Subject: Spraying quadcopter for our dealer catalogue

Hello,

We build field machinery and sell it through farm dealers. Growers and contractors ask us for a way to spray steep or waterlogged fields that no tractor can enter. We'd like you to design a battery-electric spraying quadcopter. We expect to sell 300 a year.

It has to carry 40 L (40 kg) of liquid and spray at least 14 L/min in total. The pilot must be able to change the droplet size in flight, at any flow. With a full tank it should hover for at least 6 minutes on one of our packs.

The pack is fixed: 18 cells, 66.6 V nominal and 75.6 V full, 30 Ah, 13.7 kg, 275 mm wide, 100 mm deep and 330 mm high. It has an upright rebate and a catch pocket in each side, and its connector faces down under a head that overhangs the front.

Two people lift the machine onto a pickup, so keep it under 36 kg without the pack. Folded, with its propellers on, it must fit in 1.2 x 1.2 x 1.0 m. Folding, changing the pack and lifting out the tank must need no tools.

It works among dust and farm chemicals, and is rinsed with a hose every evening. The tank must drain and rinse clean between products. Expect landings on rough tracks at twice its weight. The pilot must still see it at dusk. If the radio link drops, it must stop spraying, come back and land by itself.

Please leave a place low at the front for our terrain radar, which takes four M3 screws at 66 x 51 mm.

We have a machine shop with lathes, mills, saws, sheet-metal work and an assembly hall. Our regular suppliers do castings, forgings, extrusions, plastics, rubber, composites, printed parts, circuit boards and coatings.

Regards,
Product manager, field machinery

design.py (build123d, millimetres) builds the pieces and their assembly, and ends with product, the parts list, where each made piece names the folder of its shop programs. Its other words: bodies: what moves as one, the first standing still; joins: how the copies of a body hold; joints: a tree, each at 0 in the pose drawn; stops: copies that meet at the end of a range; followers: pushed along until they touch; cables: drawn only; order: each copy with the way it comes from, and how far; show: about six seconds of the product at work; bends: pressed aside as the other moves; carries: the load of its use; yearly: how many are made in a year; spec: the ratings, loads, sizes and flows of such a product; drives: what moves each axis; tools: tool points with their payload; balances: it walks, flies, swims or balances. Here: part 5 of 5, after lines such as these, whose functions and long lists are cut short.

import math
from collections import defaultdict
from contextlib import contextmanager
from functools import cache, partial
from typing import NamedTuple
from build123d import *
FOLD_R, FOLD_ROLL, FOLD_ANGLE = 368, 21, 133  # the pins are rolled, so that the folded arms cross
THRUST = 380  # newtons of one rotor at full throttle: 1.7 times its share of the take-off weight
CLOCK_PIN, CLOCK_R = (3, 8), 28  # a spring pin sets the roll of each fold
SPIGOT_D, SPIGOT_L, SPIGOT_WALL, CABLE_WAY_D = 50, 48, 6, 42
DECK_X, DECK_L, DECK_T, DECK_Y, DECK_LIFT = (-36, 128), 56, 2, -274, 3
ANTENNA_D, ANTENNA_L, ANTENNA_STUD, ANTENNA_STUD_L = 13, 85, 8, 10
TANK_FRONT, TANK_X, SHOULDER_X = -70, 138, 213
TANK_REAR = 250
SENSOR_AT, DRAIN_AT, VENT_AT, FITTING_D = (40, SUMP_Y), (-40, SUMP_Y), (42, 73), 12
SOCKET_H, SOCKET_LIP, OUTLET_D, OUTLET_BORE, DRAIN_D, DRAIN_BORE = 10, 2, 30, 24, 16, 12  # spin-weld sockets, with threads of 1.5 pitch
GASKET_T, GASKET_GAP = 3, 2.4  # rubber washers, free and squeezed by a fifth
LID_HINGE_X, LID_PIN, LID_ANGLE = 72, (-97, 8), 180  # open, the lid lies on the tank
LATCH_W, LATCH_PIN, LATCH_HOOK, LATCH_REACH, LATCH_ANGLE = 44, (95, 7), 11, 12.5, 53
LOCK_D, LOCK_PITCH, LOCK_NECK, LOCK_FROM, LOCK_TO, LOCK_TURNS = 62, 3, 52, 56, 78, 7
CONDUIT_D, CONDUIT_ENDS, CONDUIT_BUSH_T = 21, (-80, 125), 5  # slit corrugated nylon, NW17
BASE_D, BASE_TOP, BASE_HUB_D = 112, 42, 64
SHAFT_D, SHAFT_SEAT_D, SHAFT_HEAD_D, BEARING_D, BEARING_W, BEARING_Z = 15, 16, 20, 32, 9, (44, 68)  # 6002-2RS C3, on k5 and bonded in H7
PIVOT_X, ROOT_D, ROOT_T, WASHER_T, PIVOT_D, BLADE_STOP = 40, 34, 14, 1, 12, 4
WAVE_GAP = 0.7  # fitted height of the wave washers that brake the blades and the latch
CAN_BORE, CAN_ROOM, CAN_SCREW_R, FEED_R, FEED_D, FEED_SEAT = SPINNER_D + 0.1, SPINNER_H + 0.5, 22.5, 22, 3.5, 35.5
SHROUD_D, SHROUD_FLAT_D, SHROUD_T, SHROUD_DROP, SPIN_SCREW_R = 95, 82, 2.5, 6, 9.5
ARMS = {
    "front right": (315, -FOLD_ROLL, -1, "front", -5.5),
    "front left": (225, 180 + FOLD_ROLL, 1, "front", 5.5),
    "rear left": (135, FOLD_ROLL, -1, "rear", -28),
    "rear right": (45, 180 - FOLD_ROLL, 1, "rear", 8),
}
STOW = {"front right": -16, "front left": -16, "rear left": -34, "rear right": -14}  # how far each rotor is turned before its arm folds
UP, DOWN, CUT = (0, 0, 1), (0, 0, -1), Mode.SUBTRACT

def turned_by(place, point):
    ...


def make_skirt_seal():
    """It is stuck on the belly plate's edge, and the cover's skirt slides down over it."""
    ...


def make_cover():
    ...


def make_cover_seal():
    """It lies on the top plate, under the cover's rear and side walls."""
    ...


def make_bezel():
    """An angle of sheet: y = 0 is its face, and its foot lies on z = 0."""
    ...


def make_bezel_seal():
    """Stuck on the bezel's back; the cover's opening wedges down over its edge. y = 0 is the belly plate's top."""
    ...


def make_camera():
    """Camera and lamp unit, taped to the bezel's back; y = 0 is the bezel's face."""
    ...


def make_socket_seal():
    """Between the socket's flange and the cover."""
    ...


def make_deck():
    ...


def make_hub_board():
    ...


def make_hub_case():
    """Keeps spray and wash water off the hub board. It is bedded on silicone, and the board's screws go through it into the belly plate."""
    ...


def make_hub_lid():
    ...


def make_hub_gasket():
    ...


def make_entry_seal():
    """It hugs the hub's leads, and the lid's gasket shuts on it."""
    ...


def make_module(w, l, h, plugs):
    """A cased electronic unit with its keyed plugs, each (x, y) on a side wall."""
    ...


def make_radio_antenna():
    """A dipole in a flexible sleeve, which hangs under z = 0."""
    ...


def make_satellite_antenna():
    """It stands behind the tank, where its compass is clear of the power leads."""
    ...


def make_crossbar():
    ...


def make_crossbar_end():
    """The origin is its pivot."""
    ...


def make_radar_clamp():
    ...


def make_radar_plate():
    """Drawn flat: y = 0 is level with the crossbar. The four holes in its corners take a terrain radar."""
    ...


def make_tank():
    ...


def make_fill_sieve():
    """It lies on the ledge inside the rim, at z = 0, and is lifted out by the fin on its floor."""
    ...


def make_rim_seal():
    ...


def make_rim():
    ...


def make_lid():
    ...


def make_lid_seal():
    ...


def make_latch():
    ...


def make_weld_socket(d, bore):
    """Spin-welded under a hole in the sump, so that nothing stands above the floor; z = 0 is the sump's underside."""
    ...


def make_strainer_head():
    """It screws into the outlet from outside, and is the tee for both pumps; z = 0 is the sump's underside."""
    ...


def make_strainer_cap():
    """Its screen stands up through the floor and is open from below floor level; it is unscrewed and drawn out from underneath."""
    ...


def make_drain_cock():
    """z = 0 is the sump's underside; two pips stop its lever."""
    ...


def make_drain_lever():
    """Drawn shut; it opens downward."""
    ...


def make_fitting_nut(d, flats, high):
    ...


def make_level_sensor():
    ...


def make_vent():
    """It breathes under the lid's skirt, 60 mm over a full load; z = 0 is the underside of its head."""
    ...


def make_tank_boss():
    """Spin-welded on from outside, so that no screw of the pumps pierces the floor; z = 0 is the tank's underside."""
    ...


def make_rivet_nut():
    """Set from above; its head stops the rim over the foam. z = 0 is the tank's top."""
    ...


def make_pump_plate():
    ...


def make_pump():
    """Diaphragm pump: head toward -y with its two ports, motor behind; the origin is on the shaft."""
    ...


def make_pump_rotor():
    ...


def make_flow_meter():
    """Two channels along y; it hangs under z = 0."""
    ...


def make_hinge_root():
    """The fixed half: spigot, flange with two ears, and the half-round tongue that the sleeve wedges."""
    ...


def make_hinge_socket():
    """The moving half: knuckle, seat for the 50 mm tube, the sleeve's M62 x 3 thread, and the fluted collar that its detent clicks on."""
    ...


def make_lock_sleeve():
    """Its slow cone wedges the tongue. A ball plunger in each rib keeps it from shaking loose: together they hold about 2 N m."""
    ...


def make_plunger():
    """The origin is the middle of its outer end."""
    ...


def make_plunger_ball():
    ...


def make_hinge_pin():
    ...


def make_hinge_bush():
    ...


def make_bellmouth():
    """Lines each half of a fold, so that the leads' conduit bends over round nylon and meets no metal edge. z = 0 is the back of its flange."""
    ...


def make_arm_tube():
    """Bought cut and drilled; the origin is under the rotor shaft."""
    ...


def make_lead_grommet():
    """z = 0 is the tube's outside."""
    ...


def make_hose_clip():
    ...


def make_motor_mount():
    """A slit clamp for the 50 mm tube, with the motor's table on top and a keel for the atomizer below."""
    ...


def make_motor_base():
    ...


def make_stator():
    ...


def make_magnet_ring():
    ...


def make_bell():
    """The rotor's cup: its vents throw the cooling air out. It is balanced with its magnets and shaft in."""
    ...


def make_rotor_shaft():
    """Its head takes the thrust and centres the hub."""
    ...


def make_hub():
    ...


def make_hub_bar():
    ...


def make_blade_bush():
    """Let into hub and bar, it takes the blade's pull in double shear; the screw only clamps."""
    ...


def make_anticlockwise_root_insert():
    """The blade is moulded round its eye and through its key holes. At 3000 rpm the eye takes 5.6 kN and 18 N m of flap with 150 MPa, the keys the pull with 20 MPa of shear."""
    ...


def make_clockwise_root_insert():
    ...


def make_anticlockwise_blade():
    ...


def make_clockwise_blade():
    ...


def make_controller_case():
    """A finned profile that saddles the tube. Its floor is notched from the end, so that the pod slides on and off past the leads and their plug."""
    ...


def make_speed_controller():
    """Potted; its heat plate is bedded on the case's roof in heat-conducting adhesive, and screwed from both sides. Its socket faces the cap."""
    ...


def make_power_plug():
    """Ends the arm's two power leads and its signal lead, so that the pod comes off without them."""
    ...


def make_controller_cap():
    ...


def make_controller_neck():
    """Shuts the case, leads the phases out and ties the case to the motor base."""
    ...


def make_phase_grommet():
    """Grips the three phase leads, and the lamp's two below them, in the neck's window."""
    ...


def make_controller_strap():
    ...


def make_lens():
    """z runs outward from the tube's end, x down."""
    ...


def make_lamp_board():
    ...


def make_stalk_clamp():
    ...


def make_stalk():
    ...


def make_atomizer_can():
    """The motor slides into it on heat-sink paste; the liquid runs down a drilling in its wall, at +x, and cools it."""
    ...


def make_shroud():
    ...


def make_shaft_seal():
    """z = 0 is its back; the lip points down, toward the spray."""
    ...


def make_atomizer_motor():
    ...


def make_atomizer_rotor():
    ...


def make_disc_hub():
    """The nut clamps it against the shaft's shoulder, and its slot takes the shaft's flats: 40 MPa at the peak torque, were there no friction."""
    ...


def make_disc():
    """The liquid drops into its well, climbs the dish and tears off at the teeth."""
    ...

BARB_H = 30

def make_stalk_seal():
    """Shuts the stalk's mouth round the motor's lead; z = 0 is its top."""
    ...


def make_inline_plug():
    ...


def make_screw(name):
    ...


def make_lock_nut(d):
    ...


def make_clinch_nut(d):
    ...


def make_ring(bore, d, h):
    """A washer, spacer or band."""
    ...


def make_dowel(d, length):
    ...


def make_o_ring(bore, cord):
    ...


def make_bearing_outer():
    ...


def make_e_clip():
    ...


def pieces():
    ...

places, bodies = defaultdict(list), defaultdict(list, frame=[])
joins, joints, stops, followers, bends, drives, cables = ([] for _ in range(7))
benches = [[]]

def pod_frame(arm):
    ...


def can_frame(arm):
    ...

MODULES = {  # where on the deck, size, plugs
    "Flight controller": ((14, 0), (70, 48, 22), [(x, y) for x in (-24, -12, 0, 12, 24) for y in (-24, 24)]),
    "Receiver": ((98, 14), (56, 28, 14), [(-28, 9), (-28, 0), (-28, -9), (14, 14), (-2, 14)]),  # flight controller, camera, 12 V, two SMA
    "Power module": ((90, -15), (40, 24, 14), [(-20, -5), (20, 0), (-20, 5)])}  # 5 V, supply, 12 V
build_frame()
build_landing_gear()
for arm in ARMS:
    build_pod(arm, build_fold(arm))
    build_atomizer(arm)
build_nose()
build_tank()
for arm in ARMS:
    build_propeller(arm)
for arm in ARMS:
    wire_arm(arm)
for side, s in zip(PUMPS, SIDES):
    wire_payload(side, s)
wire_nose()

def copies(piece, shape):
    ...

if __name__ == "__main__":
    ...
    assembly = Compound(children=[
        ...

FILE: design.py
        *copies("Crossbar", make_crossbar()),  # Crossbar
        *copies("Radar clamp", make_radar_clamp()),  # Radar clamp
        *copies("Radar plate", make_radar_plate()),  # Radar plate
        *copies("Crossbar end", make_crossbar_end()),  # Crossbar end
        *copies("Clocking pin", make_dowel(*CLOCK_PIN)),  # Clocking pin
        *copies("Hinge root", make_hinge_root()),  # Hinge root
        *copies("Conduit bush", make_ring(CONDUIT_D - 1, CABLE_WAY_D + 2, CONDUIT_BUSH_T)),  # Conduit bush
        *copies("Bellmouth", make_bellmouth()),  # Bellmouth
        *copies("Hinge socket", make_hinge_socket()),  # Hinge socket
        *copies("Hinge bush", make_hinge_bush()),  # Hinge bush
        *copies("Arm tube", make_arm_tube()),  # Arm tube
        *copies("Hinge pin", make_hinge_pin()),  # Hinge pin
        *copies("Lock sleeve", make_lock_sleeve()),  # Lock sleeve
        *copies("Plunger", make_plunger()),  # Plunger
        *copies("Plunger ball", make_plunger_ball()),  # Plunger ball
        *copies("Hose clip", make_hose_clip()),  # Hose clip
        *copies("Motor base", make_motor_base()),  # Motor base
        *copies("Stator", make_stator()),  # Stator
        *copies("Bell", make_bell()),  # Bell
        *copies("Magnet ring", make_magnet_ring()),  # Magnet ring
        *copies("Rotor shaft", make_rotor_shaft()),  # Rotor shaft
        *copies("Shaft washer", make_ring(6.4, 18, 1.6)),  # Shaft washer
        *copies("Bearing spacer", make_ring(SHAFT_D + 0.2, 19, BEARING_Z[1] - BEARING_Z[0] - BEARING_W)),  # Bearing spacer
        *copies("Motor mount", make_motor_mount()),  # Motor mount
        *copies("Controller case", make_controller_case()),  # Controller case
        *copies("Speed controller", make_speed_controller()),  # Speed controller
        *copies("Power plug", make_power_plug()),  # Power plug
        *copies("Controller cap", make_controller_cap()),  # Controller cap
        *copies("Controller neck", make_controller_neck()),  # Controller neck
        *copies("Phase grommet", make_phase_grommet()),  # Phase grommet
        *copies("Controller strap", make_controller_strap()),  # Controller strap
        *copies("Lead grommet", make_lead_grommet()),  # Lead grommet
        *copies("Lens", make_lens()),  # Lens
        *copies("Lamp board", make_lamp_board()),  # Lamp board
        *copies("Stalk clamp", make_stalk_clamp()),  # Stalk clamp
        *copies("Shroud", make_shroud()),  # Shroud
        *copies("Shaft seal", make_shaft_seal()),  # Shaft seal
        *copies("Atomizer motor", make_atomizer_motor()),  # Atomizer motor
        *copies("Atomizer rotor", make_atomizer_rotor()),  # Atomizer rotor
        *copies("Atomizer can", make_atomizer_can()),  # Atomizer can
        *copies("Disc hub", make_disc_hub()),  # Disc hub
        *copies("Disc", make_disc()),  # Disc
        *copies("Stalk seal", make_stalk_seal()),  # Stalk seal
        *copies("Stalk", make_stalk()),  # Stalk
        *copies("Inline plug", make_inline_plug()),  # Inline plug
        *copies("Deck spacer", make_ring(3.2, 7, DECK_LIFT)),  # Deck spacer
        *copies("Deck", make_deck()),  # Deck
        *copies("Hub board", make_hub_board()),  # Hub board
        *copies("Hub case", make_hub_case()),  # Hub case
        *copies("Hub lid", make_hub_lid()),  # Hub lid
        *copies("Hub gasket", make_hub_gasket()),  # Hub gasket
        *copies("Entry seal", make_entry_seal()),  # Entry seal
        *copies("Flight controller", make_module(*MODULES["Flight controller"][1], MODULES["Flight controller"][2])),  # Flight controller
        *copies("Receiver", make_module(*MODULES["Receiver"][1], MODULES["Receiver"][2])),  # Receiver
        *copies("Power module", make_module(*MODULES["Power module"][1], MODULES["Power module"][2])),  # Power module
        *copies("Satellite antenna", make_satellite_antenna()),  # Satellite antenna
        *copies("Radio antenna", make_radio_antenna()),  # Radio antenna
        *copies("Antenna nut", make_fitting_nut(ANTENNA_STUD, 11, 4)),  # Antenna nut
        *copies("Bezel", make_bezel()),  # Bezel
        *copies("Bezel seal", make_bezel_seal()),  # Bezel seal
        *copies("Skirt seal", make_skirt_seal()),  # Skirt seal
        *copies("Camera", make_camera()),  # Camera
        *copies("Socket seal", make_socket_seal()),  # Socket seal
        *copies("Cover seal", make_cover_seal()),  # Cover seal
        *copies("Cover", make_cover()),  # Cover
        *copies("Tank", make_tank()),  # Tank
        *copies("Outlet", make_weld_socket(OUTLET_D, OUTLET_BORE)),  # Outlet
        *copies("Drain socket", make_weld_socket(DRAIN_D, DRAIN_BORE)),  # Drain socket
        *copies("Strainer head", make_strainer_head()),  # Strainer head
        *copies("Strainer cap", make_strainer_cap()),  # Strainer cap
        *copies("Drain cock", make_drain_cock()),  # Drain cock
        *copies("Drain lever", make_drain_lever()),  # Drain lever
        *copies("Fill sieve", make_fill_sieve()),  # Fill sieve
        *copies("Fitting gasket", make_ring(FITTING_D, 20, GASKET_T)),  # Fitting gasket
        *copies("Level sensor", make_level_sensor()),  # Level sensor
        *copies("Tank boss", make_tank_boss()),  # Tank boss
        *copies("Rivet nut", make_rivet_nut()),  # Rivet nut
        *copies("Fitting nut", make_fitting_nut(FITTING_D, 17, 6)),  # Fitting nut
        *copies("Pump plate", make_pump_plate()),  # Pump plate
        *copies("Pump", make_pump()),  # Pump
        *copies("Pump rotor", make_pump_rotor()),  # Pump rotor
        *copies("Flow meter", make_flow_meter()),  # Flow meter
        *copies("Rim seal", make_rim_seal()),  # Rim seal
        *copies("Rim", make_rim()),  # Rim
        *copies("Vent", make_vent()),  # Vent
        *copies("Lid", make_lid()),  # Lid
        *copies("Lid seal", make_lid_seal()),  # Lid seal
        *copies("Lid pin", make_dowel(3, 45)),  # Lid pin
        *copies("Latch", make_latch()),  # Latch
        *copies("Latch pin", make_dowel(3, 50)),  # Latch pin
        *copies("Hub", make_hub()),  # Hub
        *copies("Blade bush", make_blade_bush()),  # Blade bush
        *copies("Blade washer", make_ring(12.2, 30, WASHER_T)),  # Blade washer
        *copies("Clockwise blade", make_clockwise_blade()),  # Clockwise blade
        *copies("Clockwise root insert", make_clockwise_root_insert()),  # Clockwise root insert
        *copies("Hub bar", make_hub_bar()),  # Hub bar
        *copies("Anticlockwise blade", make_anticlockwise_blade()),  # Anticlockwise blade
        *copies("Anticlockwise root insert", make_anticlockwise_root_insert()),  # Anticlockwise root insert
        *copies("Clinch nut M3", make_clinch_nut(3)),  # Clinch nut M3
        *copies("Button screw M5x10", make_screw("Button screw M5x10")),  # Button screw M5x10
        *copies("Button screw M4x8", make_screw("Button screw M4x8")),  # Button screw M4x8
        *copies("Button screw M3x5", make_screw("Button screw M3x5")),  # Button screw M3x5
        *copies("Button screw M3x8", make_screw("Button screw M3x8")),  # Button screw M3x8
        *copies("Button screw M4x12", make_screw("Button screw M4x12")),  # Button screw M4x12
        *copies("Lock nut M4", make_lock_nut(4)),  # Lock nut M4
        *copies("Cap screw M5x12", make_screw("Cap screw M5x12")),  # Cap screw M5x12
        *copies("Cap screw M5x16", make_screw("Cap screw M5x16")),  # Cap screw M5x16
        *copies("Lock nut M5", make_lock_nut(5)),  # Lock nut M5
        *copies("Cap screw M5x20", make_screw("Cap screw M5x20")),  # Cap screw M5x20
        *copies("Button screw M3x6", make_screw("Button screw M3x6")),  # Button screw M3x6
        *copies("Cap screw M5x40", make_screw("Cap screw M5x40")),  # Cap screw M5x40
        *copies("Button screw M3x22", make_screw("Button screw M3x22")),  # Button screw M3x22
        *copies("Button screw M4x30", make_screw("Button screw M4x30")),  # Button screw M4x30
        *copies("Button screw M4x20", make_screw("Button screw M4x20")),  # Button screw M4x20
        *copies("Button screw M5x12", make_screw("Button screw M5x12")),  # Button screw M5x12
        *copies("Tube peg", make_screw("Tube peg")),  # Tube peg
        *copies("Pin clip", make_e_clip()),  # Pin clip
        *copies("Bearing outer ring", make_bearing_outer()),  # Bearing outer ring
        *copies("Bearing inner ring", make_ring(SHAFT_D, 20.4, BEARING_W)),  # Bearing inner ring
        *copies("Button screw M6x12", make_screw("Button screw M6x12")),  # Button screw M6x12
        *copies("Cap screw M3x12", make_screw("Cap screw M3x12")),  # Cap screw M3x12
        *copies("Button screw M4x6", make_screw("Button screw M4x6")),  # Button screw M4x6
        *copies("Cap screw M4x12", make_screw("Cap screw M4x12")),  # Cap screw M4x12
        *copies("Cap screw M4x20", make_screw("Cap screw M4x20")),  # Cap screw M4x20
        *copies("Lamp screw", make_screw("Lamp screw")),  # Lamp screw
        *copies("Feed seal", make_o_ring(4, 1)),  # Feed seal
        *copies("Button screw M4x16", make_screw("Button screw M4x16")),  # Button screw M4x16
        *copies("Clinch nut M4", make_clinch_nut(4)),  # Clinch nut M4
        *copies("Latch spring", make_ring(3.2, 7, WAVE_GAP)),  # Latch spring
        *copies("Hub screw", make_screw("Hub screw")),  # Hub screw
        *copies("Wave washer", make_ring(12.4, 18, WAVE_GAP)),  # Wave washer
        *copies("Cap screw M6x30", make_screw("Cap screw M6x30")),  # Cap screw M6x30
        *copies("Vent screw", make_screw("Vent screw")),  # Vent screw
        *copies("Cap screw M5x10", make_screw("Cap screw M5x10")),  # Cap screw M5x10
        *copies("Case screw", make_screw("Case screw")),  # Case screw
        *copies("Clinch nut M5", make_clinch_nut(5)),  # Clinch nut M5
    ])


def each(**moves):
    """A move of the like joints of all four arms."""
    return {f"{arm} {name.replace('_', ' ')}": to for arm in ARMS for name, to in moves.items()}


product = {
    "name": "40 L agricultural spraying quadcopter",
    "yearly": 300,
    "pieces": pieces(),
    "bodies": dict(bodies),
    "joins": joins,
    "joints": joints,
    "stops": stops,
    "followers": followers,
    "bends": bends,
    "drives": drives,
    "tools": [{"on": "Tank-1", "at": [0, (TANK_FRONT + TANK_REAR) / 2, 430], "payload_kg": 40}],
    "balances": True,
    "cables": cables,
    "order": benches[0],
    "show": [
        {"move": {"latch": LATCH_ANGLE, **each(lock=360 * LOCK_TURNS), **{f"{arm} rotor": to for arm, to in STOW.items()}}, "seconds": 0.5},
        {"move": {"lid": LID_ANGLE, **each(fold=FOLD_ANGLE)}, "seconds": 0.9},
        {"move": {"lid": 0, **each(fold=0)}, "seconds": 0.9},
        {"move": {"latch": 0, **each(lock=0, rotor=0, blade_a=90, blade_b=90)}, "seconds": 1},
        {"move": {**each(rotor=1800, disc=3600), "left pump": 1800, "right pump": 1800}, "seconds": 3, "steady": True}],
    "carries": [{"on": ["Tank-1"], "newtons": 400}, {"on": ["Battery tray-1"], "newtons": 135}],
    "spec": {
        "grams": 35000, "size": [1570, 1570, 735],
        "volts": 66.6,
        "loads": [{"on": f"Motor base-{k}", "newtons": THRUST, "way": UP, "at": list(turned_by(pod_frame(arm), (0, 0, BASE_TOP)))} for k, arm in enumerate(ARMS, 1)],
        "flows": [{"of": "water", "bar": 0.5, "in": list(turned_by(can_frame(arm), (FEED_R, 0, FEED_SEAT + BARB_H - 1))),
                   "out": list(turned_by(can_frame(arm), (FEED_R, 0, -SHROUD_T - 2))), "bore": 2.5} for arm in ARMS]},
}
